I visited a firm that rents aircraft to mountain huts, power-line crews and rescue teams. They want a folding heavy-lift transport quadcopter that carries a 10 kg load slung beneath it. We would build 300 a year.

The people who rent it are not careful with it. It gets hard landings, gravel, showers and dust, at -10 to 40 °C. One gloved person must open it, fold it and change its battery without tools. Nothing may come off and get lost. Broken propellers, legs and arms are changed at the depot with hand tools.

What it must fit:
- **Van rack:** folded, with propellers on, within 950 mm square and 750 mm high.
- **Landing pad:** 2.5 m square, with the propellers turning inside it.
- **Load:** their release hook hangs from a 10 mm pin. On the ground the aircraft must stand over a crate 350 mm square and 250 mm high, already hooked on.
- **Chargers:** theirs suit 51.8 V lithium packs. The capacity is ours to choose.

What it must do:
- Weigh no more than 25 kg with battery and without load, so that two people can lift it.
- Hover fully loaded on no more than 3,500 W, for at least 12 minutes, with a fifth of the charge left.
- Lift twice its loaded weight for a few seconds, for gusts and for stopping a descent.

It is a middle-priced product. The firm compares purchase price and repair bills together, so an expensive aircraft that lasts is no easier to sell than a cheap one that breaks. Processes and suppliers are open.

**Design reasoning**

## What the load asks of each rotor

With 22.5 kg empty and 10 kg slung, take-off mass is 32.5 kg, or 80 N a rotor in hover. Power falls with propeller diameter, so the 3,500 W limit sets the propeller.

A 1,016 mm propeller sweeps 0.81 m². At a figure of merit of 0.65, hover takes 80^1.5 / √(2 × 1.2 × 0.81) / 0.65 = 790 W at the shaft. Four rotors at 90% electrical efficiency draw about 3,500 W.

At 10 N m and 3,100 rpm the shaft gives 3,250 W. The same formula then gives 205 N a rotor, 820 N in all. That is the load case for arms, folds and frame, at 820 / 32.5 = 25 m/s². For landing, I let one leg take the whole loaded weight, 320 N.

## Choices that shape the aircraft

| Question | Chosen | Loses, and why |
|---|---|---|
| Propeller | 1,016 mm | 760 mm: 3,500 × 1,016 / 760 = 4,700 W |
| Fold position | 388 mm from centre | 300 mm: the 526 mm outboard would run into the next arm's hinge |
| Fold lock | Threaded sleeve round the joint | Side latch: hook and hinge pin alone would hold 75 N m / 27 mm = 2.8 kN, and a hook wears and collects grit |
| Centre frame | Two 2 mm plates, 48 mm apart | One 4 mm plate: 205 N × 644 mm on a 123 mm width makes 400 MPa, past yield |
| Legs | Hung from the arms | Legs under the body would take the room of battery and load |

Rotors stand 755 mm from the centre, which leaves about 50 mm between neighbouring propellers.

## An arm that folds by hand

The arm is a bought carbon tube, 40 × 37 mm. At the root clamp's mouth it carries at most 205 N × 601 mm = 123 N m, or 73 MPa. The leg mount's pin hole lies on the tension side and may triple the local stress to about 190 MPa; that spot needs a load test.

The fold sees 205 × 0.367 = 75 N m. Its vertical pin sits 19.5 mm beside the axis, so the flat faces meet above and below, where thrust bends the joint. A 56 × 4 square thread draws them together. Four turns free the sleeve, and it slides back 47 mm in all to a rubber stop. There its 30 mm radius just clears the mitre plane, 30.7 mm from the axis. An O-ring brakes it against creeping.

A folded arm would swing about in the van, and a loose strap would get lost. One is therefore sewn round each inner tube, just inside the fold, and ties the two tubes together. Braking at 1 g pulls about 2.4 × 9.8 × 0.35 / 0.07 = 120 N on it. For flight it is wound up on its tube.

The fold's bore is 25 mm because the arm's power plug, 21 × 10 mm, needs up to 23.3 mm across its corners. The pod's leads can thus be drawn through with their plugs on. They lie in loose turns inside the tubes, which gives the fold its slack.

## Motor and blades

| Rotor | Needs | Has |
|---|---|---|
| Hover torque | 3.9 N m | 4.5 N m rated |
| Full thrust | 10 N m, 105 A of phase current | 10 N m peak, for seconds |
| Reduction | none | direct drive, 100 rpm/V |

A bought stator sits on our own base, and bought magnets sit in a steel ring under our own cap. The lower 6001 bearing takes the thrust. The upper 6901 floats on a wave washer, so tolerances do not load the balls. The cap is also a radial fan.

Each blade weighs 0.13 kg and pulls 0.13 × 0.233 × 325² = 3.2 kN. On a free-standing 9.9 mm hub pin that would make about 360 MPa. A strap therefore ties the pin tops together. Its 5.2 mm holes leave the M5 bolts 0.1 mm of play, about as much as a free pin bends, so friction must carry some 1.1 kN at each top. The bolts' preload is still to be worked out, or the holes must fit closer. Blades pivot on bronze bushes, so they swing back for packing.

In warm, moist glass-filled nylon, flutter is estimated at 3,250 rpm, only 5% above the 3,100 of full thrust. The blades are therefore of carbon-filled nylon, which is stiffer and dearer. If it is 1.4 times as stiff in twist, flutter rises to 3,250 × √1.4 = 3,850 rpm.

## Legs, tray and sling

Legs are 20 × 1.2 mm tube, splayed to skids 540 mm apart. The one-leg landing bends them to about 130 MPa at the mount, and at most 160 at the peg holes. 6061-T6 yields at 240, so 1.5 times that load bends a leg for good; drop tests must show whether its wall has to grow. Rubber feet are moulded round the heels.

Two cross rails between the legs carry the tray. The load hangs from a 12 mm eye in an angle bolted through the tray rails, so it reaches the rails without bending the tray sheet between them. The battery slides in from the nose over two ramps, drops behind them, and is held by two straps. Open straps would slip out of their slots, so two screws hold the webbing of each to the tray.

## Materials and processes

At 300 aircraft, arm parts run to 1,200 a year. That pays for simple moulds and extrusion dies.

| Pieces | Material | Process and what it asks |
|---|---|---|
| Shells, phase covers, lamp caps | ASA | Injection moulded; drafted posts |
| Frame plates, tray, hub straps | 6061-T6 | Laser cut; flat |
| Root and pod clamps, tray rails, brackets | 6061-T6 | Extruded, sawn, bored or drilled; constant section |
| Fold halves | 7075-T6 | Turned, then milled |
| Hubs | 7075-T6 | Milled |
| Lock sleeves | 6061-T6 | Turned, hard anodised against wear |
| Motor bases, bell caps | 6061-T6 | Turned and milled |
| Leg mounts, controller housings | 6061-T6 | Milled |
| Legs, side tubes | 6061-T6 tube | Bent as T4, radius 60 and 35 mm, then aged to T6 |
| Skids, cross rails | 6061-T6 tube | Sawn |
| Blades | PA6-CF30 | Injection moulded |
| Tube clamps | PA6-GF30 | Injection moulded |
| Collars, sleeve stops, feet | EPDM | Moulded |
| Motor shafts | Stainless 420 | Turned |
| Rotor rings | Mild steel S235 | Turned, painted |

Carbon plates would be lighter. Aluminium meets the mass limit and bends visibly before it breaks, which suits a rental depot.

## Power, wiring and weather

A 51.8 V, 22 Ah pack holds 1,140 Wh. Its keyed plug is the isolator. Two leads rise to a distribution board between the plates, and each arm plugs in there. The motor controllers sit in the pods, so only two supply leads and one signal lead cross each fold. Their transistors press through a pad on the fluted housing roof, under the propeller.

Full thrust would take an estimated 290 A for seconds, through terminals rated at 250 A and a 300 A fuse. The flight controller therefore caps the total at 250 A, which leaves 820 × (250 / 290)^(2/3) = 743 N, still 2.3 times the weight.

The shells meet in a lap joint with a sponge cord, and rubber collars close them round the arms. Pod housings have a sponge seal and rubber bungs. The boards are to be varnished. The compass sits on a tongue in the nose, away from the supply leads.

## Building and repairing it

Motors go on their housings first. Arms are then built whole, with leads, and screwed to the bottom plate. The distribution board, top plate, avionics, shells, landing gear and tray follow. The motors are run without blades before the propellers go on.

Three screws lift a hub strap and free either blade. A leg is exchanged with its foot and collar. An arm needs the landing gear and shells off, then its power and signal plugs, its root screws and its clamp undone.

## Check against the brief

| Target | Verdict |
|---|---|
| 10 kg load, 10 mm pin | Met: 12 mm eye; at full thrust 250 N × 200 mm / 4 / 300 mm³ = 42 MPa in the angle, which yields at 240 |
| 25 kg | Met as drawn: 22.5 kg, which leaves 2.5 kg for parachute, latches and strap contacts |
| Rack 950 × 950 × 750 mm | Met: about 860 × 750 × 650, blades laid back |
| 2.5 m pad | Met if it stands square to the pad: 2,085 mm over the tips, but 2,526 mm along the diagonal, so the flight controller must turn it square before landing |
| Crate 350 mm square, 250 mm high | Width met: 388 mm between the legs at its top. Height met if their hook is short enough: 325 mm under the load angle, which leaves 75 mm for it; the firm must give its size |
| 51.8 V packs | Met: 14 × 3.7 V |
| 3,500 W in hover | Missed at 40 °C, in air of 1.13 kg/m³: 3,500 × √(1.2 / 1.13) = 3,610 W, so 0.7 kg must go besides the parachute's mass. Thin air at the huts adds more; the firm must say how high they lie. To be tested: the estimate has no slack |
| 12 minutes | To be tested: 0.8 × 1,140 / 3,500 h = 15.6 minutes |
| Twice the loaded weight | To be tested: 743 / 319 = 2.3 with the current capped |
| No tools | Met: folding and battery change are done by hand |
| Nothing lost | Met: sleeves and blades stay on, battery straps are screwed to the tray, and the straps for the folded arms are sewn round their tubes |
| Gloved handling, weather, hard use | To be tested |
| Depot repair with hand tools | Met for blades and legs; an arm is slow |
| Middle price | Not costed: price and repair bills are to be worked out together |

Weak spots of the design as drawn:
- **Warm blades:** the flutter estimate rests on an assumed stiffness. This needs a spin test with warm, moist blades before release.
- **Fold lock:** the sleeve has no latch, so its safety rests on hand tightness and the O-ring. It needs a sprung latch against turning back, which a gloved hand can release. The latch must catch wherever the sleeve comes tight, and 0.1 mm of wear moves that place by 360 × 0.1 / 4 = 9°.
- **Arm straps:** wound up, they sit 90 mm under the blades. An end left open hangs down in the downwash, but nothing prevents a start with it open. All four must be looked at before each start. Careless users will skip that, so each strap needs a contact that blocks the motors while it is open.
- **One motor lost:** four rotors give no reserve, and the aircraft comes down. It needs a parachute that fires by itself; its lowest working height must be tested, and its mass saved elsewhere, as hover has no power to spare: each kilogram more takes about 3,500 × 1.5 / 32.5 = 160 W. Its size, its seat on the frame and its way out through the canopy are still to be worked out.

The model below has neither the sleeve latch nor the parachute nor the strap contacts. I release no aircraft until it has all three and the blades have passed their spin test.

design.py (build123d, millimetres) builds the pieces and their assembly, and ends with product, the parts list, where each made piece names the folder of its shop programs. Its other words: bodies: what moves as one, the first standing still; joins: how the copies of a body hold; joints: a tree, each at 0 in the pose drawn; stops: copies that meet at the end of a range; cables: drawn only; order: each copy with the way it comes from, and how far; show: about six seconds of the product at work; carries: the load of its use; yearly: how many are made in a year; spec: the ratings, loads, sizes and flows of such a product; drives: what moves each axis; tools: tool points with their payload; balances: it walks, flies, swims or balances. Part 1 of 3:

FILE: design.py
"""Folding heavy-lift transport quadcopter. The nose points to -y; the arms stand on the diagonals."""

import functools
from math import acos, atan2, ceil, cos, degrees, pi, radians, sin, tan

from build123d import *


# ---- Layout. Heights in the body, arms and pods count from the arms' axis; radii from the centre.
ARM_Z = 523
ARM_ANGLES = (45, 135, 225, 315)
ROTOR_R = 755
FOLD_R = 388
LEG_R = 231
TUBE_D, TUBE_BORE, TUBE_SEAT = 40, 37, 40.1
TUBE_ROOT_R, TUBE_PIN_D, SHOULDER_D, SHOULDER_L = 106, 3.3, 38.2, 2  # each tube stops on a shoulder in its clamp
LEAD_IN = 0.5  # chamfer at the mouth of each seat and on each pin

# ---- Metric screws: pitch, tap drill, clearance hole
PITCH = {3: 0.5, 4: 0.7, 5: 0.8}
TAP_DRILL = {3: 2.5, 4: 3.3, 5: 4.2}
CLEAR = {3: 3.4, 4: 4.5, 5: 5.5}

# ---- Shells. Each rib of the right half runs from the rim over shoulder, flank and brow to the crown.
SHELL_WALL = 2.4
SHELL_BLEND = 15
RIM = [(0, -188), (79, -179), (89, -154), (164, -79), (124, -39), (124, 39), (175, 87), (90, 172), (72, 181), (0, 185)]
CANOPY_RIBS = [
    [(0, -187, 9), (0, -152, 53), (0, -88, 85), (0, -56)],
    [(78, -178, 11), (60, -144, 54), (48, -84, 84), (28, -53)],
    [(87, -152, 39), (79, -121, 61), (65, -73, 84), (42, -46)],
    [(161, -79, 38), (122, -70, 64), (77, -55, 84), (52, -34)],
    [(122, -40, 26), (107, -34, 58), (79, -24, 82), (55, -14)],
    [(122, 40, 23), (109, 42, 52), (87, 44, 74), (62, 40)],
    [(172, 87, 30), (148, 98, 51), (108, 120, 66), (74, 92)],
    [(89, 170, 33), (87, 158, 51), (82, 136, 66), (60, 103)],
    [(71, 179, 28), (68, 164, 50), (62, 138, 66), (42, 105)],
    [(0, 183, 26), (0, 168, 49), (0, 140, 66), (0, 106)],
]
CROWN_FRONT, CROWN_SLOPE = (-56, 87), 0.15  # the crown's front edge (y, z), and its fall toward the tail
BELLY_Z = -44
BELLY_RIBS = [
    [(0, -186, -37), (0, -176, -43), (0, -158)],
    [(77, -177, -37), (73, -168, -43), (62, -154)],
    [(87, -153, -33), (81, -144, -43), (70, -134)],
    [(161, -79, -31), (144, -77, -43), (122, -76)],
    [(122, -40, -30), (111, -43, -43), (96, -48)],
    [(122, 40, -30), (111, 43, -43), (96, 48)],
    [(172, 87, -27), (142, 84, -43), (124, 84)],
    [(89, 170, -30), (82, 159, -43), (72, 146)],
    [(71, 179, -33), (67, 171, -43), (58, 158)],
    [(0, 183, -33), (0, 175, -43), (0, 162)],
]
COLLAR_R = (185, 185, 172, 172)  # the shell's outer face at each arm
COLLAR_D, COLLAR_NECK, COLLAR_LIP, COLLAR_GAP = 54, 46, 3, 3.6
LIP_INSET, LIP_HEIGHT, REBATE_INSET, REBATE_DEPTH = 1.35, 2, 1.2, 3  # lap joint that holds the seal cord
CANOPY_SCREWS = [(x, y) for y in (-152, 152) for x in (-42, 42)]
CANOPY_SEAT_Z = 20
LEAD_HOLES, LEAD_HOLE_D = [(-11, 148), (11, 148)], 14

# ---- Centre frame
PLATE_T, PLATE_Z = 2, 24
PLATE_QUARTER = [(108, 59), (136, 87), (87, 136)]
CLAMP_L, CLAMP_D, CLAMP_W, CLAMP_SCREW_PITCH = 50, 45, 36, (36, 28)
CLAMP_R = TUBE_ROOT_R - SHOULDER_L + CLAMP_L / 2
CLAMP_LUG_Y, CLAMP_LUG_Z, CLAMP_PINCH = 31.5, (-7, 5), [(-10, 27), (10, 27)]
END_SPACERS = [(x, y) for y in (-126, 126) for x in (-40, 40)]
SIDE_SPACERS = [(x, y) for y in (-28, 28) for x in (-100, 100)]
SPACER_D, SPACER_THREAD = 6, 9
ACCESS_R, BRIDGE_W, HATCH_R = 72, 50, 59
COVER_D, COVER_T, COVER_SCREW_R, CLINCH_D, STANDOFF_L = 142, 1.5, 65, 4.2, 16
POWER_BOARD_R, POWER_BOARD_TAB, POWER_BOARD_SCREW_R, BOARD_T = 46, (40, 54), 27, 1.6
POWER_BOARD_Z = STANDOFF_L - PLATE_Z - PLATE_T - COVER_T
SOCKET_PIN_R, SOCKET_PITCH, SOCKET_MOUTH_R, OUTLET_X = 21, 10.9, 46, 40
TERMINALS, TERMINAL_W, TERMINAL_H, TERMINAL_THREAD = [(-11, 45), (11, 45)], 13, 13.5, 10
TERMINAL_PINS, TERMINAL_PITCH, TERMINAL_HOLE_D = 5, 2.54, 1.475  # pins a side of a press-fit power element
LUG_W, LUG_T, LUG_L, LUG_D = 12, 2, 30, 10
FOAM_T, FOAM_SIZE = 3, (40, 30)
AVIONICS = {"Flight controller": (0, 0), "Power module": (0, 112), "Satellite unit": (0, -141), "Receiver": (-92, 0)}
NOSE_SHELF = (44, 157)  # width and reach of the top plate's tongue, which holds the compass away from the supply leads

# ---- Fold. Lengths count outward from the joint face; y points to the side that the arm folds to.
FOLD_ANGLE = 135
PIN_Y, PIN_D, PIN_SEAT, PIN_L, LUG_R = 19.5, 5, 4.98, 26, 5
TONGUE_W, FORK_W, LUG_RELIEF, TONGUE_RELIEF_Y, BUSH_D = 14, 14.2, 13.3, 7, 7
FOLD_BORE, FLARE_D, FLARE_Z, TUBE_STOP, FLANGE_D, FLANGE_END = 25, 36, 6, 15, 53.6, 24
THREAD_D, THREAD_PITCH, THREAD_FROM, THREAD_TO = 56, 4, -20, -4  # square thread, right-handed
BOLT_GROOVE, NUT_GROOVE, NUT_D, FLANK_PLAY = 2, 2.5, 56.3, 0.1
MOUTH_D, MOUTH_R = 28.6, 6  # bell mouth that guides the leads round the lug
RING_Z, RING_BORE_D, RING_CORD, RING_GROOVE_W = 34.5, 46, 2, 2.7  # the O-ring lies under the sleeve's smooth neck, clear of its thread
RIVET_D, RIVET_HEAD_D, RIVET_SUNK = 3.2, 6, 0.3
INNER_SOCKET_D, INNER_END, INNER_RIVET = 47, -60, -48
OUTER_SOCKET_D, OUTER_END, OUTER_RIVET = 49, 56, 47
SLEEVE_D, SLEEVE_BORE, SLEEVE_END, SLEEVE_TRAVEL = 60, 53.84, 37, 47
STOP_D, STOP_BEAD_D, STOP_BEAD_W = 48.8, 53, 4
ARM_STRAP_Z, ARM_STRAP_D = -86, 49.6  # the strap that ties the folded arm, wound up on the inner tube
CABLE_CLAMP_D, CABLE_CLAMP_T, CABLE_SLIT, LEAD_R = TUBE_BORE + 0.5, 4, 2, 7
ARM_LEADS = [(5.5, "red", 235), (5.5, "black", 305), (3, "grey", 90)]  # diameter, colour and angle round the arm's axis

# ---- Pod. x counts outward from the rotor's axis.
TUBE_END_X = 22
POD_CLAMP_X, POD_CLAMP_D, POD_FLANGE_Z, POD_FLANGE_W, POD_PAD_L = (-52, 51), 48, (19, 23), 60, 14
POD_LUG_W, POD_LUG_Z, POD_LUG_END, POD_RIB_W, POD_RIB_Z, POD_RIB_X = 18, -36, 36, 32, -39, [(-34, -20), (-14, 16), (22, 36)]
POD_BOLTS = [(x, y) for x in (-25, 28) for y in (-25.5, 25.5)]
POD_PINCH_X, POD_PINCH_Z, POD_SLIT, POD_LUG_SLANT = (-42, -10, 20), -29, 2, 10
POD_TUBE_SCREW_X, POD_TUBE_SCREW_Y, POD_CAP_SCREW_X, POD_CAP_SCREW_Y, POD_SPOT_D = (-7, 10), 23.7, 45, 23.2, 6
POD_WINDOW_X, POD_WINDOW = 30, (19, 22)
HOUSING_X, HOUSING_W, HOUSING_Z, HOUSING_WALL, HOUSING_CORNER = (-98, 50), 62, (24.5, 52), 2, 5.2
HOUSING_ROOF_Z, HEAT_BAR_X, HEAT_BAR_Z, WELL_D, WELL_Z = 48.5, -30, 45, 23, 45.5
FLUTE_W, FLUTE_PITCH, FLUTE_COUNT, FLUTES = 3, 7, 7, [(-60, -40, 4), (32, 47, 1.5)]  # cooling flutes in the roof: from, to and depth
SEAL_LEDGE, SEAL_ROOM, SEAL_T, SEAL_OPENING = 1, 1.4, 2, (128, 34)  # rebate for the floor's sponge seal
GROMMET_T, PHASE_SEAL_T, RUBBER_PRESS = 3, 3, 0.8
FLOOR_SCREWS = [(-93, -26), (-93, 26)]
ESC_X, ESC_W, ESC_Z, ESC_WAIST, ESC_NOTCH = (-88, 46), 56, 40, 41, 12
ESC_LEDGES, ESC_POSTS, POST_D = [(x, y) for x in (-82, -34.5) for y in (-24, 24)], [(38, -10), (38, 10)], 7
ESC_SCREWS = ESC_LEDGES + ESC_POSTS
ESC_SUPPLY, ESC_PHASES, ESC_SIGNAL_X, ESC_LAMP_X = [(30, -5), (30, 5)], [(-84, -8), (-84, 0), (-84, 8)], 22.5, 37.5
FET_X, FET_STEP, FET_PITCH, BRIDGE_PITCH, FET, THERMAL_PAD = -53.5, 11, 5.8, 17.6, (6, 5, 0.8), (20, 54, 0.8)  # the pad as squeezed
FETS = [(FET_X + s * FET_STEP / 2, row * BRIDGE_PITCH + n * FET_PITCH) for row in (-1, 0, 1) for s in (1, -1) for n in (-1, 0, 1)]  # three to a switch
HEAT_LAND_Z, LAND_L = ESC_Z + BOARD_T + FET[2] + THERMAL_PAD[2], THERMAL_PAD[0] + 2
PHASE_COVER_X, PHASE_COVER_W, PHASE_COVER_H, PHASE_HOOD_X, PHASE_HOOD_W, PHASE_HOOD_H = (-98, -75), 54, 14, -62, 30, 10
PHASE_SCREWS, PHASE_WINDOW_X, PHASE_WINDOW = [(-91, -16), (-91, 16)], -83, (9, 25)
CAP_D, CAP_L, CAP_SPIGOT, CAP_ROOM_D, CAP_EAR, LENS_D = 45, 20, 10, 36.6, 39, 24
EAR_W, EAR_PITCH = 9, 12
LAMP_Z, LAMP_D, LAMP_SCREW_R, LAMP_PITCH = 8, 33, 12.5, 4.2

# ---- Motor
BELL_D, BELL_Z, BELL_SEAM_Z = 116, (60, 96), 90
FOOT_D, FOOT_Z, MOTOR_SCREW_R = 56, 51, 21
STATOR_BORE, STATOR_D, STATOR_Z, STATOR_SLOTS = 70, 105, (66, 86), 36
MAGNET_BORE, RING_BORE, MAGNETS = 106, 112, 42
SPOKE_W, VENT_R, VENT_CORNER = 8, (17, 32), 4.2
SHAFT_D, SHAFT_HEAD_D, SHAFT_HEAD_Z = 12, 16, (94, 97.5)
LOWER_BEARING, UPPER_BEARING = (28, 8, 17.1), (24, 6, 15.8)  # 6001 and 6901: outside, width, inner ring
CAP_WEB_Z, CAP_BOSS_D, CAP_BOSS_Z, CAP_RIM_BORE = 93.5, 48, 88, 107
FAN_SLOTS, FAN_SLOT_W, FAN_EYE_D, VANE_Z = 18, 12, 84, 90.5  # the bell cap is a radial fan
PRELOAD_GAP, BEARING_SLIP, SHAFT_RECESS = 1.2, 0.02, 0.8  # the upper outer ring floats on a wave washer

# ---- Propeller. Blade stations: x from the bolt, leading and trailing edge (y, z), thickness.
BOLT_R, HUB_SCREW_R, HUB_DISC_D, HUB_BASE_Z, PILLAR_D, PILLAR_Z, HUB_PIN_D = 47, 19, 50, 100, 28, 101, 9.9
WASHER_T, ROOT_D, ROOT_T, ROOT_DRAFT, STRAP_T, STRAP_W = 2, 27, 16, 1, 3, 26
ROOT_BUSH_D, ROOT_BUSH_BORE = 18, 10  # the eye is moulded round it and shrinks on
SPRING_GAP, SPRING_PILOT = 1.3, (15, 0.6)  # a wave washer, centred on a step of the pillar, presses on each blade's root
STRAP_HOLE_D = 5.2  # close holes let the strap carry the blades' pull
BLADE_Z = PILLAR_Z + SPRING_GAP + WASHER_T + ROOT_T / 2
STRAP_Z = BLADE_Z + ROOT_T / 2 + WASHER_T
BLADE = [
    (6, 11.8, 0, -11.8, 0, 5),
    (20, 16, 1, -19, 0, 5.2),
    (40, 19, 4.5, -40, -2, 5.8),
    (60, 21, 6.5, -68, -5, 5.8),
    (70, 21, 7, -74, -5.5, 5.8),
    (85, 21, 7.5, -72, -5, 5.8),
    (150, 18, 9, -63, -2.5, 5.8),
    (250, 13, 11, -51, 1.5, 5.8),
    (350, 8, 13, -39, 5.5, 5.8),
    (440, 3, 14, -28, 10, 4.4),
    (461, 1, 14, -24, 11, 2.8),
]
BLADE_FORM = [(0, 0), (0.04, 0.7), (0.12, 0.96), (0.28, 0.98), (0.5, 0.68), (0.75, 0.14), (1, 0)]  # thickness along the chord: a heavy nose keeps flutter off
BLADE_EDGE, NECK_EDGE = 0.9, 4.4  # the edges grow blunt toward the eye
CAMBER, CAMBER_RUN = 0.05, 55  # share of the chord, and the length from the root over which it grows
BLADE_SWING = (-140, 120)  # forward and back from spread, just short of the hub

# ---- Landing gear and tray. Heights from the floor.
LEG_D, LEG_WALL, LEG_SEAT, LEG_BEND_R = 20, 1.2, 20.1, 60
LEG_XY = LEG_R * cos(radians(45))
LEG_TOP, KNEE_Z, SKID_X, HEEL_Y, SKID_Z, LEG_END_Y = ARM_Z - 24, 396, 270, 327, 17.5, 205
PAD_W, PAD_T, PAD_CORNER, PAD_RUN = 40, 30, 10, 4
PAD_CHANNEL = (22, 2)  # width and depth of the hollow along the inside of each foot
MOUNT_L, MOUNT_D, MOUNT_WAIST_D, MOUNT_WAIST_L, MOUNT_SOCKET_D = 34, 49, 45, 20, 25
MOUNT_EAR_Z, MOUNT_END_Z, MOUNT_PINCH, MOUNT_BOLT_Z, SLIT = -33, -56, (13, -27), -47, 1.5
MOUNT_LUG_T, MOUNT_SLIT_Z, MOUNT_THREAD = 4.5, -34, 18
COUPLING_Y, COUPLING_L, COUPLING_D, COUPLING_RING_D, COUPLING_RING_L = 175, 57, 25, 30, 14
COUPLING_LUG, COUPLING_PINCH_X, COUPLING_RIVET_Z, RIVET_HOLE_D, SAW_D = (16.4, 12), 13.1, 42, 3.3, 50
SIDE_D, SIDE_WALL, SIDE_BEND_R, SIDE_OFFSET, SIDE_TOP, SIDE_Z = 16, 1, 35, 45, 467, 376
HANGER_Z, HANGER_H, HALF_WALL, HALF_GAP = 453, 22, 2.5, 0.3
RAIL_D, RAIL_WALL, RAIL_Z, RAIL_END, RAIL_SCREW, RAIL_SLEEVE, RAIL_EAR = 18, 1.5, 342, 14, 24, 32, 16.5
BRACKET_X, BRACKET_L, BRACKET_SCREW, BRACKET_SHELF, BRACKET_BOLT = 100, 60, 24, (3, 8), 31
PEG_HOLE_D, CRUSH_D = 5, 7
TRAY_RAIL, TRAY_RAIL_L = (20, 12), 330
TRAY_RAIL_WALL, TRAY_RAIL_CELL = 1.3, 5
TRAY_W, TRAY_L, TRAY_T = 240, 326, 1.5
TRAY_Z = RAIL_Z + BRACKET_SHELF[1] + TRAY_RAIL[1]
EDGING, EDGING_WALL = (12, 8), 1.5
SLOT, SLOT_PITCH, SLOT_COUNT = (4, 24), (10, 36), (15, 8)
BEAM, BEAM_WALL, BEAM_L, LOAD_EYE, EYE_Z = 25, 3, 220, 12, 13.5
BATTERY_W, BATTERY_Y, BATTERY_H, MAT_T = 170, (-85, 125), 108, 2  # the mat keeps the battery off the strap nuts
BATTERY_Z = TRAY_Z + TRAY_T + MAT_T
BELT_Y, BELT_W, BELT_T = (10, 90), 25, 1.2
STRAP_SCREW, STRAP_WASHER = (78, 7.5), (9, 3.2, 0.8)  # place from each strap's middle, clear of the load beam; outside, bore, thickness
STOP_ANGLE, STOP_WALL, STOP_L, STOP_PITCH, STOP_Y, PACK_PLAY = (20, 10), 2, 48, 30, 50, 1  # guides beside the battery and a heel behind it
RAMP_X, RAMP_W, RAMP_L, RAMP_H, RAMP_FLAT, RAMP_PITCH = 81, 20, 25, 5, 9, 10  # the battery rides over two ramps and drops in behind them

UP = (Align.CENTER, Align.CENTER, Align.MIN)
DOWN = (Align.CENTER, Align.CENTER, Align.MAX)

# The leg at +x, +y: top, knee, heel and end of its centre line
LEG_PATH = [Vector(LEG_XY, LEG_XY, LEG_TOP), Vector(LEG_XY, LEG_XY, KNEE_Z), Vector(SKID_X, HEEL_Y, SKID_Z), Vector(SKID_X, LEG_END_Y, SKID_Z)]
SHIN = (LEG_PATH[2] - LEG_PATH[1]).normalized()
HEEL_ANGLE = degrees(acos(-SHIN.Y))
RAIL_NODE = LEG_PATH[1] + SHIN * ((RAIL_Z - KNEE_Z) / SHIN.Z)
RAIL_LEAN = 90 - degrees(acos(SHIN.X))
RAIL_TWIST = degrees(atan2(SHIN.Y, -SHIN.Z))
TRAY_BOLTS = [(x, y) for y in (BRACKET_BOLT - RAIL_NODE.Y, 0, RAIL_NODE.Y - BRACKET_BOLT) for x in (-BRACKET_X, BRACKET_X)]
STOP_BOLT = BRACKET_X - BATTERY_W / 2 - PACK_PLAY
GUIDE_BOLTS = [(x, STOP_Y + s * STOP_PITCH / 2) for s in (-1, 1) for x in (-BRACKET_X, BRACKET_X)]
HEEL_BOLTS = [(s * STOP_PITCH / 2, BATTERY_Y[1] + PACK_PLAY / 2 + STOP_BOLT) for s in (-1, 1)]
RAMP_Y = BATTERY_Y[0] - PACK_PLAY / 2
RAMP_SCREWS = [(s * RAMP_X + t * RAMP_PITCH / 2, RAMP_Y - RAMP_FLAT / 2) for s in (-1, 1) for t in (-1, 1)]
STRAP_SCREWS = [(s * STRAP_SCREW[0], y + STRAP_SCREW[1]) for y in BELT_Y for s in (-1, 1)]


# ================================================================ Features that many pieces share
def polar(r, angle, side=0):
    """The point at radius r on the ray at that angle, moved sideways from it."""
    c, s = cos(radians(angle)), sin(radians(angle))
    return (r * c - side * s, r * s + side * c)


def half_section(*outlines):
    """The face to revolve about Z, from (diameter, z) corners."""
    return Face(Wire.make_polygon([(d / 2, 0, z) for outline in outlines for d, z in outline]))


def band(d0, d1, z0, z1):
    """The section of a square groove between two diameters."""
    return half_section([(d0, z0), (d1, z0), (d1, z1), (d0, z1)])


def drill(d, depth):
    """A hole down from each current location."""
    Cylinder(d / 2, depth, align=DOWN, mode=Mode.SUBTRACT)


def drill_through(d, length=1000):
    Cylinder(d / 2, length, mode=Mode.SUBTRACT)


def tap(m, depth):
    """A blind thread down from each current location; the drill goes three pitches deeper."""
    drill(m, depth)
    drill(TAP_DRILL[m], depth + 3 * PITCH[m])


def lead_in(d, size=LEAD_IN):
    """Chamfers the mouth of a bore that runs down from each current location."""
    Cone(d / 2 - size, d / 2 + size, 2 * size, align=DOWN, mode=Mode.SUBTRACT)


def facing(origin, way):
    """A place whose z points along way."""
    return Plane(origin, z_dir=way).location


def tube_along(points, d, wall, bend_r):
    with BuildLine() as line:
        FilletPolyline(*points, radius=bend_r)
    start = Plane(points[0], z_dir=Vector(points[1]) - Vector(points[0]))
    return Solid.sweep(Face(Wire.make_circle(d / 2, start), [Wire.make_circle(d / 2 - wall, start)] if wall else []), line.wire())


# ================================================================ Shells
def rib_points(corners, blends):
    """Points along a rib whose corners are blended over those lengths."""
    points = [corners[0]]
    for before, corner, after, blend in zip(corners, corners[1:], corners[2:], blends):
        a, b = (corner + (p - corner).normalized() * min(blend, 0.42 * (p - corner).length) for p in (before, after))
        points += [a, corner, b]
    points.append(corners[-1])
    for _ in range(2):
        cut = [a + (b - a) * t for a, b in zip(points, points[1:]) for t in (0.25, 0.75)]
        points = [points[0], (points[0] + cut[1]) / 2, *cut[1:-1], (points[-1] + cut[-2]) / 2, points[-1]]
    return points


def ring_poles(half):
    """Spline poles round the whole body from the corners of its right half, starting at the tail."""
    ring = half[::-1] + [Vector(-p.X, p.Y, p.Z) for p in half[1:-1]]
    share = [Vector(p) for p in RIM[::-1]] + [Vector(-x, y) for x, y in RIM[1:-1]]
    poles = []
    for k, p in enumerate(ring):
        a, b = (p + (ring[j] - p) * min(SHELL_BLEND / (share[j] - share[k]).length, 0.33) for j in (k - 1, (k + 1) % len(ring)))
        poles += [a, p, b]
    return poles


def closed_spline(poles):
    return Wire([Edge.make_bspline(poles, range(len(poles) + 1), 3, periodic=True)])


def rim_poles(inset, z=0):
    poles = ring_poles([Vector(p) for p in RIM])
    ways = [(poles[(k + 1) % len(poles)] - p).normalized() + (p - poles[k - 1]).normalized() for k, p in enumerate(poles)]
    return [p + Vector(w.Y, -w.X) * (2 * inset / w.length**2) + Vector(0, 0, z) for p, w in zip(poles, ways)]


def rim_prism(inset, z0, z1):
    return Solid.extrude(Face(closed_spline(rim_poles(inset, z0))), (0, 0, z1 - z0))


@functools.cache
def shell_body(side, wall=0):
    """The canopy (side 1) or the belly (side -1) as one solid; with a wall, the room inside it, which runs past the rim."""
    lid = Plane((0, *CROWN_FRONT), z_dir=(0, CROWN_SLOPE, 1)) if side > 0 else Plane((0, 0, BELLY_Z), z_dir=(0, 0, -1))
    on_lid = lambda p, sunk: p - Vector(0, 0, ((p - lid.origin).dot(lid.z_dir) + sunk) / lid.z_dir.Z)
    past = -side * (LIP_HEIGHT + 0.5) * bool(wall)
    ribs = [rib_points([Vector(*foot, past), *map(Vector, rib[:-1]), on_lid(Vector(rib[-1]), 0)], (9, 34, 15) if side > 0 else (6, 8))
            for foot, rib in zip(RIM, CANOPY_RIBS if side > 0 else BELLY_RIBS)]
    rows = [ring_poles(list(row)) for row in zip(*ribs)]
    if wall:
        moved = []
        for i, row in enumerate(rows):
            round_way = [(row[(k + 1) % len(row)] - p).normalized() + (p - row[k - 1]).normalized() for k, p in enumerate(row)]
            up_way = [b - a for a, b in zip(rows[max(i - 1, 0)], rows[min(i + 1, len(rows) - 1)])]
            moved.append([p + r.cross(u).normalized() * side * wall for p, r, u in zip(row, round_way, up_way)])
        rows = [[Vector(p.X, p.Y, past) for p in moved[0]], *moved[1:-1], [on_lid(p, wall) for p in moved[-1]]]
    return Solid.make_loft([closed_spline(row) for row in rows])


def arm_openings():
    return [Solid.make_cylinder(COLLAR_NECK / 2, 40, Plane((*polar(r - 20, a), 0), z_dir=(*polar(1, a), 0))) for r, a in zip(COLLAR_R, ARM_ANGLES)]


def post(at, d, z0, z1, draft=1):
    """A drafted round post, d across at z0 and wider toward z1."""
    way = (0, 0, 1 if z1 > z0 else -1)
    return Solid.make_cone(d / 2, d / 2 + abs(z1 - z0) * tan(radians(draft)), abs(z1 - z0), Plane((*at, z0), z_dir=way))


@functools.cache
def canopy_room():
    """All that the canopy's core forms: the room between the insert bosses, the rebate and the arm openings."""
    bosses = [post(at, 8, CANOPY_SEAT_Z, 70, 0.6) - post(at, 4, CANOPY_SEAT_Z - 1, CANOPY_SEAT_Z + 5, 0.01) - post(at, 3, 71, CANOPY_SEAT_Z, 0.5) for at in CANOPY_SCREWS]
    return shell_body(1, SHELL_WALL).cut(*bosses).fuse(rim_prism(REBATE_INSET, -1, REBATE_DEPTH), *arm_openings())


def make_canopy():
    with BuildPart() as canopy:
        add(shell_body(1))
        add(canopy_room(), mode=Mode.SUBTRACT)
    return canopy.part


def belly_wells():
    """Screw wells that open downward: place, and the height of the face that each bears with"""
    return [(at, CANOPY_SEAT_Z) for at in CANOPY_SCREWS] + [(at, -PLATE_Z - PLATE_T) for at in END_SPACERS]


@functools.cache
def belly_outside():
    """The lower shell's outside with its lip, and the wells and holes that the cavity forms, still to be cut from it."""
    wells = [post(at, 7.5, z - 2, BELLY_Z - 1).fuse(post(at, CLEAR[3], z, z - 3, 0.01)) for at, z in belly_wells()]
    holes = [post(at, LEAD_HOLE_D, BELLY_Z + SHELL_WALL + 0.5, BELLY_Z - 1, 0.01) for at in LEAD_HOLES]
    return shell_body(-1).fuse(rim_prism(LIP_INSET, -1, LIP_HEIGHT), *belly_posts()), wells + holes


def belly_posts():
    return [post(at, 11, z, BELLY_Z + 1) for at, z in belly_wells()]


@functools.cache
def belly_room():
    return shell_body(-1, SHELL_WALL).cut(*belly_posts()).fuse(*arm_openings())


def make_lower_shell():
    outside, openings = belly_outside()
    with BuildPart() as shell:
        add(outside)
        add(belly_room(), mode=Mode.SUBTRACT)
        add(openings, mode=Mode.SUBTRACT)
    return shell.part


def make_seal_cords():
    """Sponge cord on the lip, as squeezed: the lengths at the nose, the right side and the tail"""
    with BuildPart() as cord:
        add(rim_prism(LIP_INSET, LIP_HEIGHT, REBATE_DEPTH))
        add(rim_prism(SHELL_WALL, 0, 5), mode=Mode.SUBTRACT)
        with Locations(*[Rot(0, 0, a) * Pos(r, 0) for r, a in zip(COLLAR_R, ARM_ANGLES)]):
            Box(40, COLLAR_D, 20, mode=Mode.SUBTRACT)
    lengths = cord.part.solids()
    return [Part([s]) for s in (lengths.sort_by(Axis.Y)[0], lengths.sort_by(Axis.X)[-1], lengths.sort_by(Axis.Y)[-1])]


COLLAR_OUTSIDE = [(COLLAR_D - 3, COLLAR_LIP), (COLLAR_D, COLLAR_LIP - 1.5), (COLLAR_D, 0), (COLLAR_NECK, 0), (COLLAR_NECK, -COLLAR_GAP), (COLLAR_D - 4, -COLLAR_GAP), (COLLAR_D - 4, -COLLAR_GAP - 2)]


def make_arm_collar():
    with BuildPart() as collar:
        revolve(half_section(COLLAR_OUTSIDE, [(TUBE_D, -COLLAR_GAP - 2), (TUBE_D, COLLAR_LIP)]), Axis.Z)
    return collar.part


# ================================================================ Centre frame
CLAMP_THREADS = [(sx * CLAMP_SCREW_PITCH[0] / 2, sy * CLAMP_SCREW_PITCH[1] / 2) for sx in (-1, 1) for sy in (-1, 1)]
FRAME_SCREWS, ROOT_SCREWS, PINCH_HOLES = [[polar(CLAMP_R + x, a, y) for a in ARM_ANGLES for x, y in places] for places in (CLAMP_THREADS, [(0, 0)], CLAMP_PINCH)]
COVER_SCREWS = [polar(COVER_SCREW_R, a - 45) for a in ARM_ANGLES]
POWER_BOARD_SCREWS = [polar(POWER_BOARD_SCREW_R, a - 45) for a in ARM_ANGLES]


def plate_outline(shelf=None):
    with BuildSketch() as plate:
        Polygon(*[(sx * x, sy * y) for sx, sy in ((1, 1), (-1, 1), (-1, -1), (1, -1)) for x, y in PLATE_QUARTER[:: sx * sy]], align=None)
        if shelf:
            Rectangle(*shelf, align=(Align.CENTER, Align.MAX))
        fillet(plate.vertices(), 6)
        with Locations(*FRAME_SCREWS):
            Circle(CLEAR[4] / 2, mode=Mode.SUBTRACT)
        with Locations(*END_SPACERS, *SIDE_SPACERS, *ROOT_SCREWS):
            Circle(CLEAR[3] / 2, mode=Mode.SUBTRACT)
    return plate.sketch


def make_top_plate():
    with BuildPart() as plate:
        extrude(plate_outline(NOSE_SHELF), PLATE_T)
        with BuildSketch() as access:  # two hand openings beside the flight controller's bridge
            Circle(ACCESS_R)
            Rectangle(BRIDGE_W, 3 * ACCESS_R, mode=Mode.SUBTRACT)
            fillet(access.vertices(), 6)
            with Locations(*PINCH_HOLES):  # for the key that frees an arm
                Circle(6 / 2)
            with Locations(*TERMINALS):  # for the terminals' screws
                Circle(12 / 2)
        extrude(amount=PLATE_T, mode=Mode.SUBTRACT)
    return plate.part


def make_bottom_plate():
    with BuildPart() as plate:
        extrude(plate_outline(), PLATE_T)
        with BuildSketch():
            Circle(HATCH_R)
            with GridLocations(0, 214, 1, 2):
                SlotOverall(64, 22)
            with Locations(*COVER_SCREWS):
                Circle(CLINCH_D / 2)
        extrude(amount=PLATE_T, mode=Mode.SUBTRACT)
    return plate.part


def root_clamp_section():
    """The extrusion: a ring with a deck for each plate, and a pinch lug."""
    with BuildSketch(Plane.YZ) as section:
        Circle(CLAMP_D / 2)
        Rectangle(CLAMP_W, 2 * PLATE_Z)
        with Locations((0, CLAMP_LUG_Z[0])):
            Rectangle(CLAMP_LUG_Y, CLAMP_LUG_Z[1] - CLAMP_LUG_Z[0], align=Align.MIN)
        Circle(SHOULDER_D / 2, mode=Mode.SUBTRACT)
    return section.sketch


def make_root_clamp():
    """Slit socket along x that hands the arm's moment to both plates; a screw through each deck pins the tube"""
    with BuildPart() as clamp:
        extrude(root_clamp_section(), CLAMP_L / 2, both=True)
        with Locations(facing((CLAMP_L / 2, 0, 0), (1, 0, 0))):
            drill(TUBE_SEAT, CLAMP_L - SHOULDER_L)
            lead_in(TUBE_SEAT)
        Box(CLAMP_L, CLAMP_LUG_Y, SLIT, align=(Align.CENTER, Align.MIN, Align.CENTER), mode=Mode.SUBTRACT)
        drill_through(3)
        with Locations(*CLAMP_THREADS, *CLAMP_PINCH):
            drill_through(4)
        with Locations(*[(*at, PLATE_Z) for at in CLAMP_PINCH]):
            drill(CLEAR[4], PLATE_Z)
    return clamp.part


def make_spacer():
    with BuildPart() as spacer:
        Cylinder(SPACER_D / 2, 2 * PLATE_Z)
        with Locations(Pos(0, 0, PLATE_Z), Rot(180, 0, 0) * Pos(0, 0, PLATE_Z)):
            tap(3, SPACER_THREAD)
    return spacer.part


def make_board_cover():
    """Shuts the hatch from below and carries the distribution board on four clinched standoffs"""
    with BuildPart() as cover:
        Cylinder(COVER_D / 2, COVER_T, align=UP)
        with Locations(*POWER_BOARD_SCREWS):
            drill_through(CLINCH_D)
        with Locations(*COVER_SCREWS):
            drill_through(CLEAR[3])
    return cover.part


def power_board_outline():
    with BuildSketch() as outline:
        RegularPolygon(POWER_BOARD_R, 8, major_radius=False, rotation=22.5)
        Rectangle(*POWER_BOARD_TAB, align=(Align.CENTER, Align.MIN))
        fillet(outline.vertices(), 2)
    return outline.sketch


def make_power_board():
    with BuildPart() as board:
        with BuildSketch():
            add(power_board_outline())
            with Locations(*POWER_BOARD_SCREWS):
                Circle(3.2 / 2, mode=Mode.SUBTRACT)
            with Locations(*[polar(SOCKET_PIN_R, a, s * SOCKET_PITCH / 2) for a in ARM_ANGLES for s in (-1, 1)]):
                Circle(3.8 / 2, mode=Mode.SUBTRACT)
            with Locations(*TERMINALS), GridLocations(TERMINAL_PITCH, TERMINAL_PITCH, TERMINAL_PINS, TERMINAL_PINS):
                Circle(TERMINAL_HOLE_D / 2, mode=Mode.SUBTRACT)
        extrude(amount=BOARD_T)
    return board.part


def make_foam_pad():
    with BuildPart() as pad:
        with BuildSketch():
            RectangleRounded(*FOAM_SIZE, 3)
        extrude(amount=FOAM_T)
    return pad.part


# ================================================================ Arms and folds
def make_tube(length, side_holes, top_holes=(), keel_holes=()):
    """Roll-wrapped carbon tube along x, which comes cut and drilled."""
    with BuildPart() as tube:
        with BuildSketch(Plane.YZ):
            Circle(TUBE_D / 2)
            Circle(TUBE_BORE / 2, mode=Mode.SUBTRACT)
        extrude(amount=length)
        with Locations(*[facing((x, 0, 0), (0, 1, 0)) for x in side_holes], *[Pos(x, 0, 0) for x in top_holes]):
            drill_through(TUBE_PIN_D)
        for x in keel_holes:
            with Locations((x, 0, 0)):
                drill(TUBE_PIN_D, TUBE_D)
    return tube.part


def make_inner_tube():
    return make_tube(FOLD_R - TUBE_STOP - TUBE_ROOT_R, [FOLD_R + INNER_RIVET - TUBE_ROOT_R], [CLAMP_R - TUBE_ROOT_R], [LEG_R - TUBE_ROOT_R])


def make_outer_tube():
    start = FOLD_R + TUBE_STOP
    return make_tube(ROTOR_R + TUBE_END_X - start, [OUTER_RIVET - TUBE_STOP, *[ROTOR_R + x - start for x in POD_TUBE_SCREW_X]])


NOSE_D = FLANGE_D - 0.2
BOLT_GROOVE_Z = THREAD_FROM - 2 * THREAD_PITCH + 1  # each groove's lower flank on the +x side, more than a turn before the thread
NUT_GROOVE_Z = BOLT_GROOVE_Z + BOLT_GROOVE - FLANK_PLAY
MITRE = tan(radians((180 - FOLD_ANGLE) / 2))
INNER_OUTSIDE = [(INNER_SOCKET_D - 1, INNER_END), (INNER_SOCKET_D, INNER_END + 0.5), (INNER_SOCKET_D, THREAD_FROM), (THREAD_D - 1, THREAD_FROM),
                 (THREAD_D, THREAD_FROM + 0.5), (THREAD_D, THREAD_TO - 1.2), (NOSE_D, THREAD_TO), (NOSE_D, LUG_R)]
INNER_INSIDE = [(TUBE_SEAT + 1, INNER_END), (TUBE_SEAT, INNER_END + 0.5), (TUBE_SEAT, -TUBE_STOP), (FLARE_D, -TUBE_STOP), (FOLD_BORE, -FLARE_Z), (FOLD_BORE, LUG_R)]
OUTER_OUTSIDE = [(OUTER_SOCKET_D - 1, OUTER_END), (OUTER_SOCKET_D, OUTER_END - 0.5), (OUTER_SOCKET_D, FLANGE_END), (FLANGE_D, FLANGE_END), (FLANGE_D, -LUG_R)]
OUTER_INSIDE = [(TUBE_SEAT + 1, OUTER_END), (TUBE_SEAT, OUTER_END - 0.5), (TUBE_SEAT, TUBE_STOP), (FLARE_D, TUBE_STOP), (FOLD_BORE, FLARE_Z), (FOLD_BORE, -LUG_R)]


def thread_groove(d0, d1, z, width, end):
    """Turns of a square groove between two diameters, whose lower flank starts at z on the +x side."""
    path = Wire([Edge.make_helix(THREAD_PITCH, THREAD_PITCH, (d0 + d1) / 4, (0, 0, z))])
    turn = Solid.sweep(band(d0, d1, z, z + width), path, is_frenet=True)
    return [Pos(0, 0, n * THREAD_PITCH) * turn for n in range(ceil((end - z) / THREAD_PITCH))]


def fold_waste(way):
    """What is milled off round the lug of the half that lies toward way along z: the joint face, the lug's round back and the mitre."""
    edge, far = PIN_Y + LUG_R, 30
    with BuildSketch(Plane.YZ) as waste:
        with BuildLine():
            Polyline((PIN_Y, -way * LUG_R), (PIN_Y - LUG_R, -way * LUG_R), (PIN_Y - LUG_R, 0), (-far, 0), (-far, -way * far), (PIN_Y + far * MITRE, -way * far),
                     (PIN_Y + far * MITRE, way * far), (edge, way * LUG_R / MITRE), (edge, 0))
            RadiusArc((edge, 0), (PIN_Y, -way * LUG_R), way * LUG_R)
        make_face()
    return waste.sketch


MOUTH_LUG_R = PIN_Y - MOUTH_D / 2
MOUTH_DEPTH = (MOUTH_R**2 - (MOUTH_R - (MOUTH_D - FOLD_BORE) / 2) ** 2) ** 0.5
MOUTH_LIP_D = 2 * (PIN_Y - (MOUTH_LUG_R**2 - LUG_R**2) ** 0.5)


def bell_mouth(way):
    """The section that rounds the bore into the joint face and on round the lug, for the half that lies toward way along z."""
    throat, rim, lip = (FOLD_BORE / 2, way * MOUTH_DEPTH), (MOUTH_D / 2, 0), (MOUTH_LIP_D / 2, -way * LUG_R)
    with BuildSketch(Plane.XZ) as mouth:
        with BuildLine():
            RadiusArc(throat, rim, -way * MOUTH_R)
            RadiusArc(rim, lip, -way * MOUTH_LUG_R)
            Polyline(lip, (FOLD_BORE / 2 - 1, lip[1]), (FOLD_BORE / 2 - 1, throat[1]), throat)
        make_face()
    return mouth.sketch


SINK_SLOPE = tan(radians(30))  # the rivets' heads have 120 degrees


def rivet_seats(socket_d, z):
    """Two countersunk holes across a socket."""
    with Locations(*[facing((0, s * socket_d / 2, z), (0, s, 0)) for s in (-1, 1)]):
        drill(TUBE_PIN_D, socket_d / 2)
        Cone(0, RIVET_HEAD_D / 2 + RIVET_SUNK / SINK_SLOPE, RIVET_HEAD_D / 2 * SINK_SLOPE + RIVET_SUNK, align=DOWN, mode=Mode.SUBTRACT)


def make_inner_fold():
    """The threaded half with the fork. The arm runs along z and the pin along x."""
    with BuildPart() as half:
        revolve(half_section(INNER_OUTSIDE, INNER_INSIDE[::-1]), Axis.Z)
        for turn in thread_groove(FLANGE_D, THREAD_D + 1, BOLT_GROOVE_Z, BOLT_GROOVE, THREAD_TO + 0.5):
            add(turn, mode=Mode.SUBTRACT)
        revolve(bell_mouth(-1), Axis.Z, mode=Mode.SUBTRACT)
        extrude(fold_waste(-1), THREAD_D, both=True, mode=Mode.SUBTRACT)
        with Locations((0, 0, -LUG_RELIEF)):
            Box(FORK_W, THREAD_D, 2 * LUG_RELIEF, align=(Align.CENTER, Align.MIN, Align.MIN), mode=Mode.SUBTRACT)
        with BuildSketch(Plane.XZ):  # lead-in for the tongue
            with Locations((0, LUG_R)):
                Trapezoid(FORK_W + 4 * LEAD_IN, 2 * LEAD_IN, 45, rotation=180)
        extrude(amount=-THREAD_D, mode=Mode.SUBTRACT)
        with Locations(facing((-PIN_L / 2, PIN_Y, 0), (1, 0, 0))):
            drill_through(PIN_SEAT)
            drill(8, THREAD_D)  # spot face for the drill
        rivet_seats(INNER_SOCKET_D, INNER_RIVET)
    return half.part


def make_outer_fold():
    """The flanged half with the tongue."""
    with BuildPart() as half:
        revolve(half_section(OUTER_OUTSIDE, OUTER_INSIDE[::-1]), Axis.Z)
        revolve(band(RING_BORE_D, THREAD_D, RING_Z - RING_GROOVE_W / 2, RING_Z + RING_GROOVE_W / 2), Axis.Z, mode=Mode.SUBTRACT)
        revolve(bell_mouth(1), Axis.Z, mode=Mode.SUBTRACT)
        extrude(fold_waste(1), THREAD_D, both=True, mode=Mode.SUBTRACT)
        with BuildSketch(Plane.XY.offset(LUG_RELIEF)):
            with Locations(*[(s * (TONGUE_W + FLANGE_D) / 2, TONGUE_RELIEF_Y + FLANGE_D / 2) for s in (-1, 1)]):
                RectangleRounded(FLANGE_D, FLANGE_D, 3.2)
        extrude(amount=-2 * LUG_RELIEF, mode=Mode.SUBTRACT)
        with Locations(facing((0, PIN_Y, 0), (1, 0, 0))):
            drill_through(BUSH_D)
        rivet_seats(OUTER_SOCKET_D, OUTER_RIVET)
    return half.part


BUSH_OUTSIDE = [(BUSH_D - 0.5, TONGUE_W / 2), (BUSH_D + 0.03, TONGUE_W / 2 - 0.5), (BUSH_D + 0.03, -TONGUE_W / 2)]
BUSH_BORE = PIN_D + 0.1  # the play outlasts the pressing, and lets the sleeve draw the joint faces shut


def make_fold_bush():
    with BuildPart() as bush:
        revolve(half_section(BUSH_OUTSIDE, [(BUSH_BORE, -TONGUE_W / 2), (BUSH_BORE, TONGUE_W / 2)]), Axis.Z)
    return bush.part


SLEEVE_OUTSIDE = [(SLEEVE_D - 1, THREAD_FROM), (SLEEVE_D, THREAD_FROM + 0.5), (SLEEVE_D, 27), (53.5, 31), (53.5, SLEEVE_END - 0.7), (52, SLEEVE_END)]
SLEEVE_NECK, SLEEVE_RELIEF, SLEEVE_WAIST = OUTER_SOCKET_D + 0.3, (THREAD_TO - 1, THREAD_TO + 9), (52, 31.5, 33.5)
SLEEVE_INSIDE = [(NUT_D + 0.7, THREAD_FROM), (SLEEVE_BORE, THREAD_FROM + 1), (SLEEVE_BORE, FLANGE_END),
                 (SLEEVE_NECK + 1.2, FLANGE_END), (SLEEVE_NECK, FLANGE_END + 1.7), (SLEEVE_NECK, SLEEVE_END)]  # a 20 degree ramp leads the O-ring into the neck


def make_lock_sleeve():
    with BuildPart() as sleeve:
        revolve(half_section(SLEEVE_OUTSIDE, SLEEVE_INSIDE[::-1]), Axis.Z)
        revolve(band(SLEEVE_D, *SLEEVE_WAIST), Axis.Z, mode=Mode.SUBTRACT)
        revolve(band(SLEEVE_BORE - 1, NUT_D + 0.2, *SLEEVE_RELIEF), Axis.Z, mode=Mode.SUBTRACT)
        for turn in thread_groove(SLEEVE_BORE - 1, NUT_D, NUT_GROOVE_Z, NUT_GROOVE, SLEEVE_RELIEF[0]):
            add(turn, mode=Mode.SUBTRACT)
    return sleeve.part


BEAD_Z = SLEEVE_END + SLEEVE_TRAVEL


def make_sleeve_stop():
    with BuildPart() as stop:
        end = BEAD_Z + STOP_BEAD_W
        revolve(half_section([(TUBE_D, OUTER_END), (STOP_D, OUTER_END), (STOP_D, BEAD_Z), (STOP_BEAD_D, BEAD_Z), (STOP_BEAD_D, end), (TUBE_D, end)]), Axis.Z)
        fillet(stop.edges().group_by(Axis.Z)[-1].sort_by(SortBy.RADIUS)[-1], 2)
    return stop.part


def make_cable_clamp():
    """Rubber disc in each tube's root. The leads snap into it sideways, so that only their slack moves with the fold"""
    with BuildPart() as clamp:
        with BuildSketch():
            Circle(CABLE_CLAMP_D / 2)
            for d, _, angle in ARM_LEADS:
                with Locations(polar(LEAD_R, angle)):
                    Circle(d / 2, mode=Mode.SUBTRACT)
                    Rectangle(CABLE_CLAMP_D / 2, CABLE_SLIT, rotation=angle, align=(Align.MIN, Align.CENTER), mode=Mode.SUBTRACT)
        extrude(amount=CABLE_CLAMP_T)
    return clamp.part


# ================================================================ Pods
def pod_clamp_section():
    """The extrusion: ring, flange, pinch lug and ribbed foot."""
    with BuildSketch(Plane.YZ) as section:
        Circle(POD_CLAMP_D / 2)
        with Locations((0, POD_FLANGE_Z[1])):
            Rectangle(POD_FLANGE_W, POD_FLANGE_Z[1] - POD_FLANGE_Z[0], align=(Align.CENTER, Align.MAX))
            Rectangle(POD_FLANGE_W, 5, align=(Align.CENTER, Align.MIN), mode=Mode.SUBTRACT)
        Rectangle(POD_LUG_W, -POD_LUG_Z, align=(Align.CENTER, Align.MAX))
        with Locations((0, POD_LUG_Z)):
            Rectangle(POD_RIB_W, POD_LUG_Z - POD_RIB_Z, align=(Align.CENTER, Align.MAX))
        Circle(SHOULDER_D / 2, mode=Mode.SUBTRACT)
    return section.sketch


def between(spans, lo, hi):
    """The gaps that spans leave from lo to hi."""
    ends = [lo, *[x for span in spans for x in span], hi]
    return [(a, b) for a, b in zip(ends[::2], ends[1::2]) if b > a]


POD_PADS = [(x - POD_PAD_L / 2, x + POD_PAD_L / 2) for x, _ in POD_BOLTS[::2]]
POD_DECK_W, SCALLOP_D = 34, 8


def pod_flange_cuts():
    """The cable window, and all of the flange but the four bolt pads."""
    with BuildSketch() as cuts:
        for a, b in between(POD_PADS, POD_CLAMP_X[0] - 10, POD_CLAMP_X[1] + 10):
            with Locations(((a + b) / 2, 0)), GridLocations(0, POD_DECK_W + 30, 1, 2):
                RectangleRounded(b - a, 30, 4.2)
        with Locations((POD_WINDOW_X, 0)):
            RectangleRounded(*POD_WINDOW, 4.2)
    return cuts.sketch


POD_CAP_SEAT_L = CAP_SPIGOT + 1
POD_SLANT = [(POD_CLAMP_X[0], -POD_CLAMP_D / 2), (POD_CLAMP_X[0], POD_LUG_Z), (POD_CLAMP_X[0] + POD_LUG_SLANT, POD_LUG_Z)]
POD_SCREWS = [(x, POD_TUBE_SCREW_Y) for x in POD_TUBE_SCREW_X] + [(POD_CAP_SCREW_X, POD_CAP_SCREW_Y)]

def make_pod_clamp():
    x0, x1 = POD_CLAMP_X
    with BuildPart() as clamp:
        extrude(Pos(x0, 0, 0) * pod_clamp_section(), x1 - x0, dir=(1, 0, 0))
        for x, out, depth in ((x0, -1, TUBE_END_X - x0), (x1, 1, POD_CAP_SEAT_L)):
            with Locations(facing((x, 0, 0), (out, 0, 0))):
                drill(TUBE_SEAT, depth)
                lead_in(TUBE_SEAT)
        with BuildSketch(Plane.XZ):
            Polygon(*POD_SLANT, align=None)
        extrude(amount=POD_LUG_W, both=True, mode=Mode.SUBTRACT)
        extrude(Pos(0, 0, POD_FLANGE_Z[0]) * pod_flange_cuts(), 5, both=True, mode=Mode.SUBTRACT)
        for a, b in between(POD_RIB_X, x0, x1):
            with Locations(((a + b) / 2, 0, POD_LUG_Z)):
                Box(b - a, POD_RIB_W, 10, align=DOWN, mode=Mode.SUBTRACT)
        with Locations((POD_LUG_END, 0, -POD_CLAMP_D / 2)):
            Box(x1, POD_RIB_W, 30, align=(Align.MIN, Align.CENTER, Align.MAX), mode=Mode.SUBTRACT)
        Box(3 * x1, POD_SLIT, 50, align=DOWN, mode=Mode.SUBTRACT)
        with Locations(*POD_BOLTS):
            drill_through(CLEAR[4])
        with Locations(*POD_BOLTS):
            drill_through(SCALLOP_D, 28)  # room for the driver
        with Locations(*[facing((x, 0, POD_PINCH_Z), (0, -1, 0)) for x in POD_PINCH_X]):
            drill_through(4)
        with Locations(*[facing((x, 0, POD_PINCH_Z), (0, 1, 0)) for x in POD_PINCH_X]):
            drill(CLEAR[4], POD_LUG_W)
        with Locations(*[facing((x, 0, 0), (0, 1, 0)) for x, _ in POD_SCREWS]):
            drill_through(3)
        with Locations(*[facing((x, s * POD_TUBE_SCREW_Y, 0), (0, -s, 0)) for x in POD_TUBE_SCREW_X for s in (-1, 1)]):
            drill(POD_SPOT_D, 2)
        with Locations(*[facing((POD_CAP_SCREW_X, s * POD_CAP_SCREW_Y, 0), (0, s, 0)) for s in (-1, 1)]):  # flats under the lamp cap's screws
            Box(POD_CLAMP_D, 2 * (x1 - POD_CAP_SCREW_X), 2, align=UP, mode=Mode.SUBTRACT)
    return clamp.part


MOTOR_SCREWS = [polar(MOTOR_SCREW_R, a) for a in ARM_ANGLES]
HOUSING_MID, HOUSING_L = sum(HOUSING_X) / 2, HOUSING_X[1] - HOUSING_X[0]


BOSS_W, LEDGE_Y = 8.4, abs(ESC_LEDGES[0][1]) - POST_D / 2
LEDGES = [(HOUSING_X[0] - POST_D, ESC_LEDGES[0][0] + POST_D / 2), (ESC_LEDGES[-1][0] - POST_D / 2, POD_BOLTS[0][0] + BOSS_W / 2)]


def housing_room(grown=0, ledges=()):
    """The controller's room in plan, between the bosses in the walls; grown, the seal's rebate. Above the board, the ledges for its screws narrow it"""
    wall = HOUSING_WALL - grown
    with BuildSketch() as room:
        with Locations((HOUSING_MID, 0)):
            Rectangle(HOUSING_L - 2 * wall, HOUSING_W - 2 * wall)
        for x, y in POD_BOLTS:
            with Locations((x, y * HOUSING_W / 2 / abs(y))):
                SlotCenterToCenter(HOUSING_W - 2 * abs(y), BOSS_W - 2 * grown, rotation=90, mode=Mode.SUBTRACT)
        for x, y in FLOOR_SCREWS:
            with Locations((x - 4, y + 4 * y / abs(y))):
                RectangleRounded(15 - 2 * grown, 15 - 2 * grown, 3.2 - grown, mode=Mode.SUBTRACT)
        for a, b in ledges:
            with Locations(((a + b) / 2, 0)), GridLocations(0, 2 * LEDGE_Y + HOUSING_W, 1, 2):
                RectangleRounded(b - a, HOUSING_W, POST_D / 2, mode=Mode.SUBTRACT)
        fillet(room.vertices().filter_by(lambda v: abs(abs(v.Y) + wall - HOUSING_W / 2) < 0.01 or abs(v.X - HOUSING_X[0] - wall) < 0.01), 3.2 + grown)
    return room.sketch


def make_controller_housing():
    z0, z1 = HOUSING_Z
    with BuildPart() as housing:
        with BuildSketch(Plane.XY.offset(z0)):
            with Locations((HOUSING_MID, 0)):
                RectangleRounded(HOUSING_L, HOUSING_W, HOUSING_CORNER)
        extrude(amount=z1 - z0)
        for plan, top in ((housing_room(SEAL_LEDGE), z0 + SEAL_ROOM), (housing_room(), ESC_Z + BOARD_T), (housing_room(ledges=LEDGES), HEAT_BAR_Z)):
            extrude(Pos(0, 0, z0) * plan, top - z0, dir=(0, 0, 1), mode=Mode.SUBTRACT)
        with BuildSketch(Plane.XY.offset(HEAT_BAR_Z)):  # the land that presses the thermal pad on the transistors
            with Locations((FET_X, 0)):
                Rectangle(2 * (FET_X - ESC_LEDGES[0][0]), HOUSING_W - HOUSING_WALL)
                with GridLocations(LAND_L + HOUSING_W, 0, 2, 1):
                    RectangleRounded(HOUSING_W, 2 * LEDGE_Y, 3.2, mode=Mode.SUBTRACT)
        extrude(amount=HEAT_LAND_Z - HEAT_BAR_Z)
        with BuildSketch(Plane.XY.offset(HEAT_BAR_Z)):  # the roof is thinned beyond the part that cools the transistors
            with Locations(((HEAT_BAR_X + HOUSING_X[1] - HOUSING_WALL) / 2, 0)):
                RectangleRounded(HOUSING_X[1] - HOUSING_WALL - HEAT_BAR_X, 2 * LEDGE_Y, 3.2)
            Circle(WELL_D / 2 + 2, mode=Mode.SUBTRACT)
        extrude(amount=HOUSING_ROOF_Z - HEAT_BAR_Z, mode=Mode.SUBTRACT)
        with Locations(*[(*at, HOUSING_ROOF_Z) for at in ESC_POSTS]):
            Cylinder(POST_D / 2, HOUSING_ROOF_Z - ESC_Z - BOARD_T, align=DOWN)
        with Locations((0, 0, HEAT_BAR_Z)):
            Cylinder(WELL_D / 2 + 2, 1, align=DOWN)
        with Locations((0, 0, z1)):
            drill(FOOT_D + 0.1, z1 - FOOT_Z)
            lead_in(FOOT_D + 0.1, 0.3)
            drill(WELL_D, z1 - WELL_Z)
        for a, b, depth in FLUTES:
            with BuildSketch(Plane.XY.offset(z1)):
                with Locations(((a + b) / 2, 0)), GridLocations(0, FLUTE_PITCH, 1, FLUTE_COUNT):
                    SlotOverall(b - a, FLUTE_W)
            extrude(amount=-depth, mode=Mode.SUBTRACT)
        with BuildSketch(Plane.XY.offset(z1)):
            with Locations((PHASE_WINDOW_X, 0)):
                RectangleRounded(*PHASE_WINDOW, 3.2)
        extrude(amount=-10, mode=Mode.SUBTRACT)
        with Locations(*MOTOR_SCREWS):
            drill_through(CLEAR[4])
        with Locations(*PHASE_SCREWS):
            drill_through(3.2)
        with Locations(*[facing((*at, z0), (0, 0, -1)) for at in POD_BOLTS]):
            tap(4, 10)
        with Locations(*[facing((*at, z0), (0, 0, -1)) for at in FLOOR_SCREWS], *[facing((*at, ESC_Z + BOARD_T), (0, 0, -1)) for at in ESC_SCREWS]):
            tap(3, 6)
    return housing.part


def make_housing_floor():
    with BuildPart() as floor:
        with BuildSketch():
            with Locations((HOUSING_MID, 0)):
                RectangleRounded(HOUSING_L, HOUSING_W, HOUSING_CORNER)
            with Locations((POD_WINDOW_X, 0)):
                RectangleRounded(*POD_WINDOW, 4.2, mode=Mode.SUBTRACT)
            with Locations(*POD_BOLTS):
                Circle(CLEAR[4] / 2, mode=Mode.SUBTRACT)
            with Locations(*FLOOR_SCREWS):
                Circle(CLEAR[3] / 2, mode=Mode.SUBTRACT)
        extrude(amount=HOUSING_Z[0] - POD_FLANGE_Z[1])
    return floor.part


def make_floor_seal():
    """Closed-cell sponge that the housing's rebate squeezes on the floor, while the rim stands on metal"""
    with BuildPart() as seal:
        with BuildSketch():
            add(housing_room(SEAL_LEDGE - 0.1))
            with Locations((HOUSING_MID, 0)):
                RectangleRounded(*SEAL_OPENING, 4, mode=Mode.SUBTRACT)
        extrude(amount=SEAL_T)
    return seal.part


def rubber_bung(x, window, corner, thick, holes):
    """Fills a window tightly; holes are the place and diameter of each lead that it seals and grips."""
    with BuildPart() as bung:
        with BuildSketch():
            with Locations((x, 0)):
                RectangleRounded(window[0] + RUBBER_PRESS, window[1] + RUBBER_PRESS, corner + RUBBER_PRESS / 2)
            for at, d in holes:
                with Locations(at):
                    Circle(d / 2, mode=Mode.SUBTRACT)
        extrude(amount=thick)
    return bung.part


SIGNAL_HOLE_X, LAMP_HOLE_X, LAMP_LEAD_D, PHASE_LEAD_D = 24, 36, 2.4, 4


def make_lead_grommet():
    """Shuts the window in the housing's floor"""
    holes = [(at, ARM_LEADS[0][0]) for at in ESC_SUPPLY] + [((SIGNAL_HOLE_X, 0), ARM_LEADS[2][0]), ((LAMP_HOLE_X, 0), LAMP_LEAD_D)]
    return rubber_bung(POD_WINDOW_X, POD_WINDOW, 4.2, GROMMET_T, holes)


def make_phase_seal():
    """Shuts the window in the housing's roof"""
    return rubber_bung(PHASE_WINDOW_X, PHASE_WINDOW, 3.2, PHASE_SEAL_T, [((PHASE_WINDOW_X, y), PHASE_LEAD_D) for _, y in ESC_PHASES])


def controller_outline():
    """Notched for the housing's bolt bosses"""
    with BuildSketch() as outline:
        with Locations((sum(ESC_X) / 2, 0)):
            Rectangle(ESC_X[1] - ESC_X[0], ESC_W)
        for (x, _), length in zip(POD_BOLTS[::2], (ESC_NOTCH, HOUSING_L)):
            with Locations((x - ESC_NOTCH / 2, 0)), GridLocations(0, ESC_WAIST + ESC_W, 1, 2):
                Rectangle(length, ESC_W, align=(Align.MIN, Align.CENTER), mode=Mode.SUBTRACT)
        fillet(outline.vertices(), 1.5)
    return outline.sketch


def make_controller_board():
    with BuildPart() as board:
        with BuildSketch():
            add(controller_outline())
            with Locations(*ESC_SCREWS):
                Circle(3.2 / 2, mode=Mode.SUBTRACT)
            with Locations(*ESC_SUPPLY, *ESC_PHASES):
                Circle(3.75 / 2, mode=Mode.SUBTRACT)
        extrude(amount=BOARD_T)
    return board.part


def make_thermal_pad():
    with BuildPart() as pad:
        Box(*THERMAL_PAD, align=DOWN)
    return pad.part
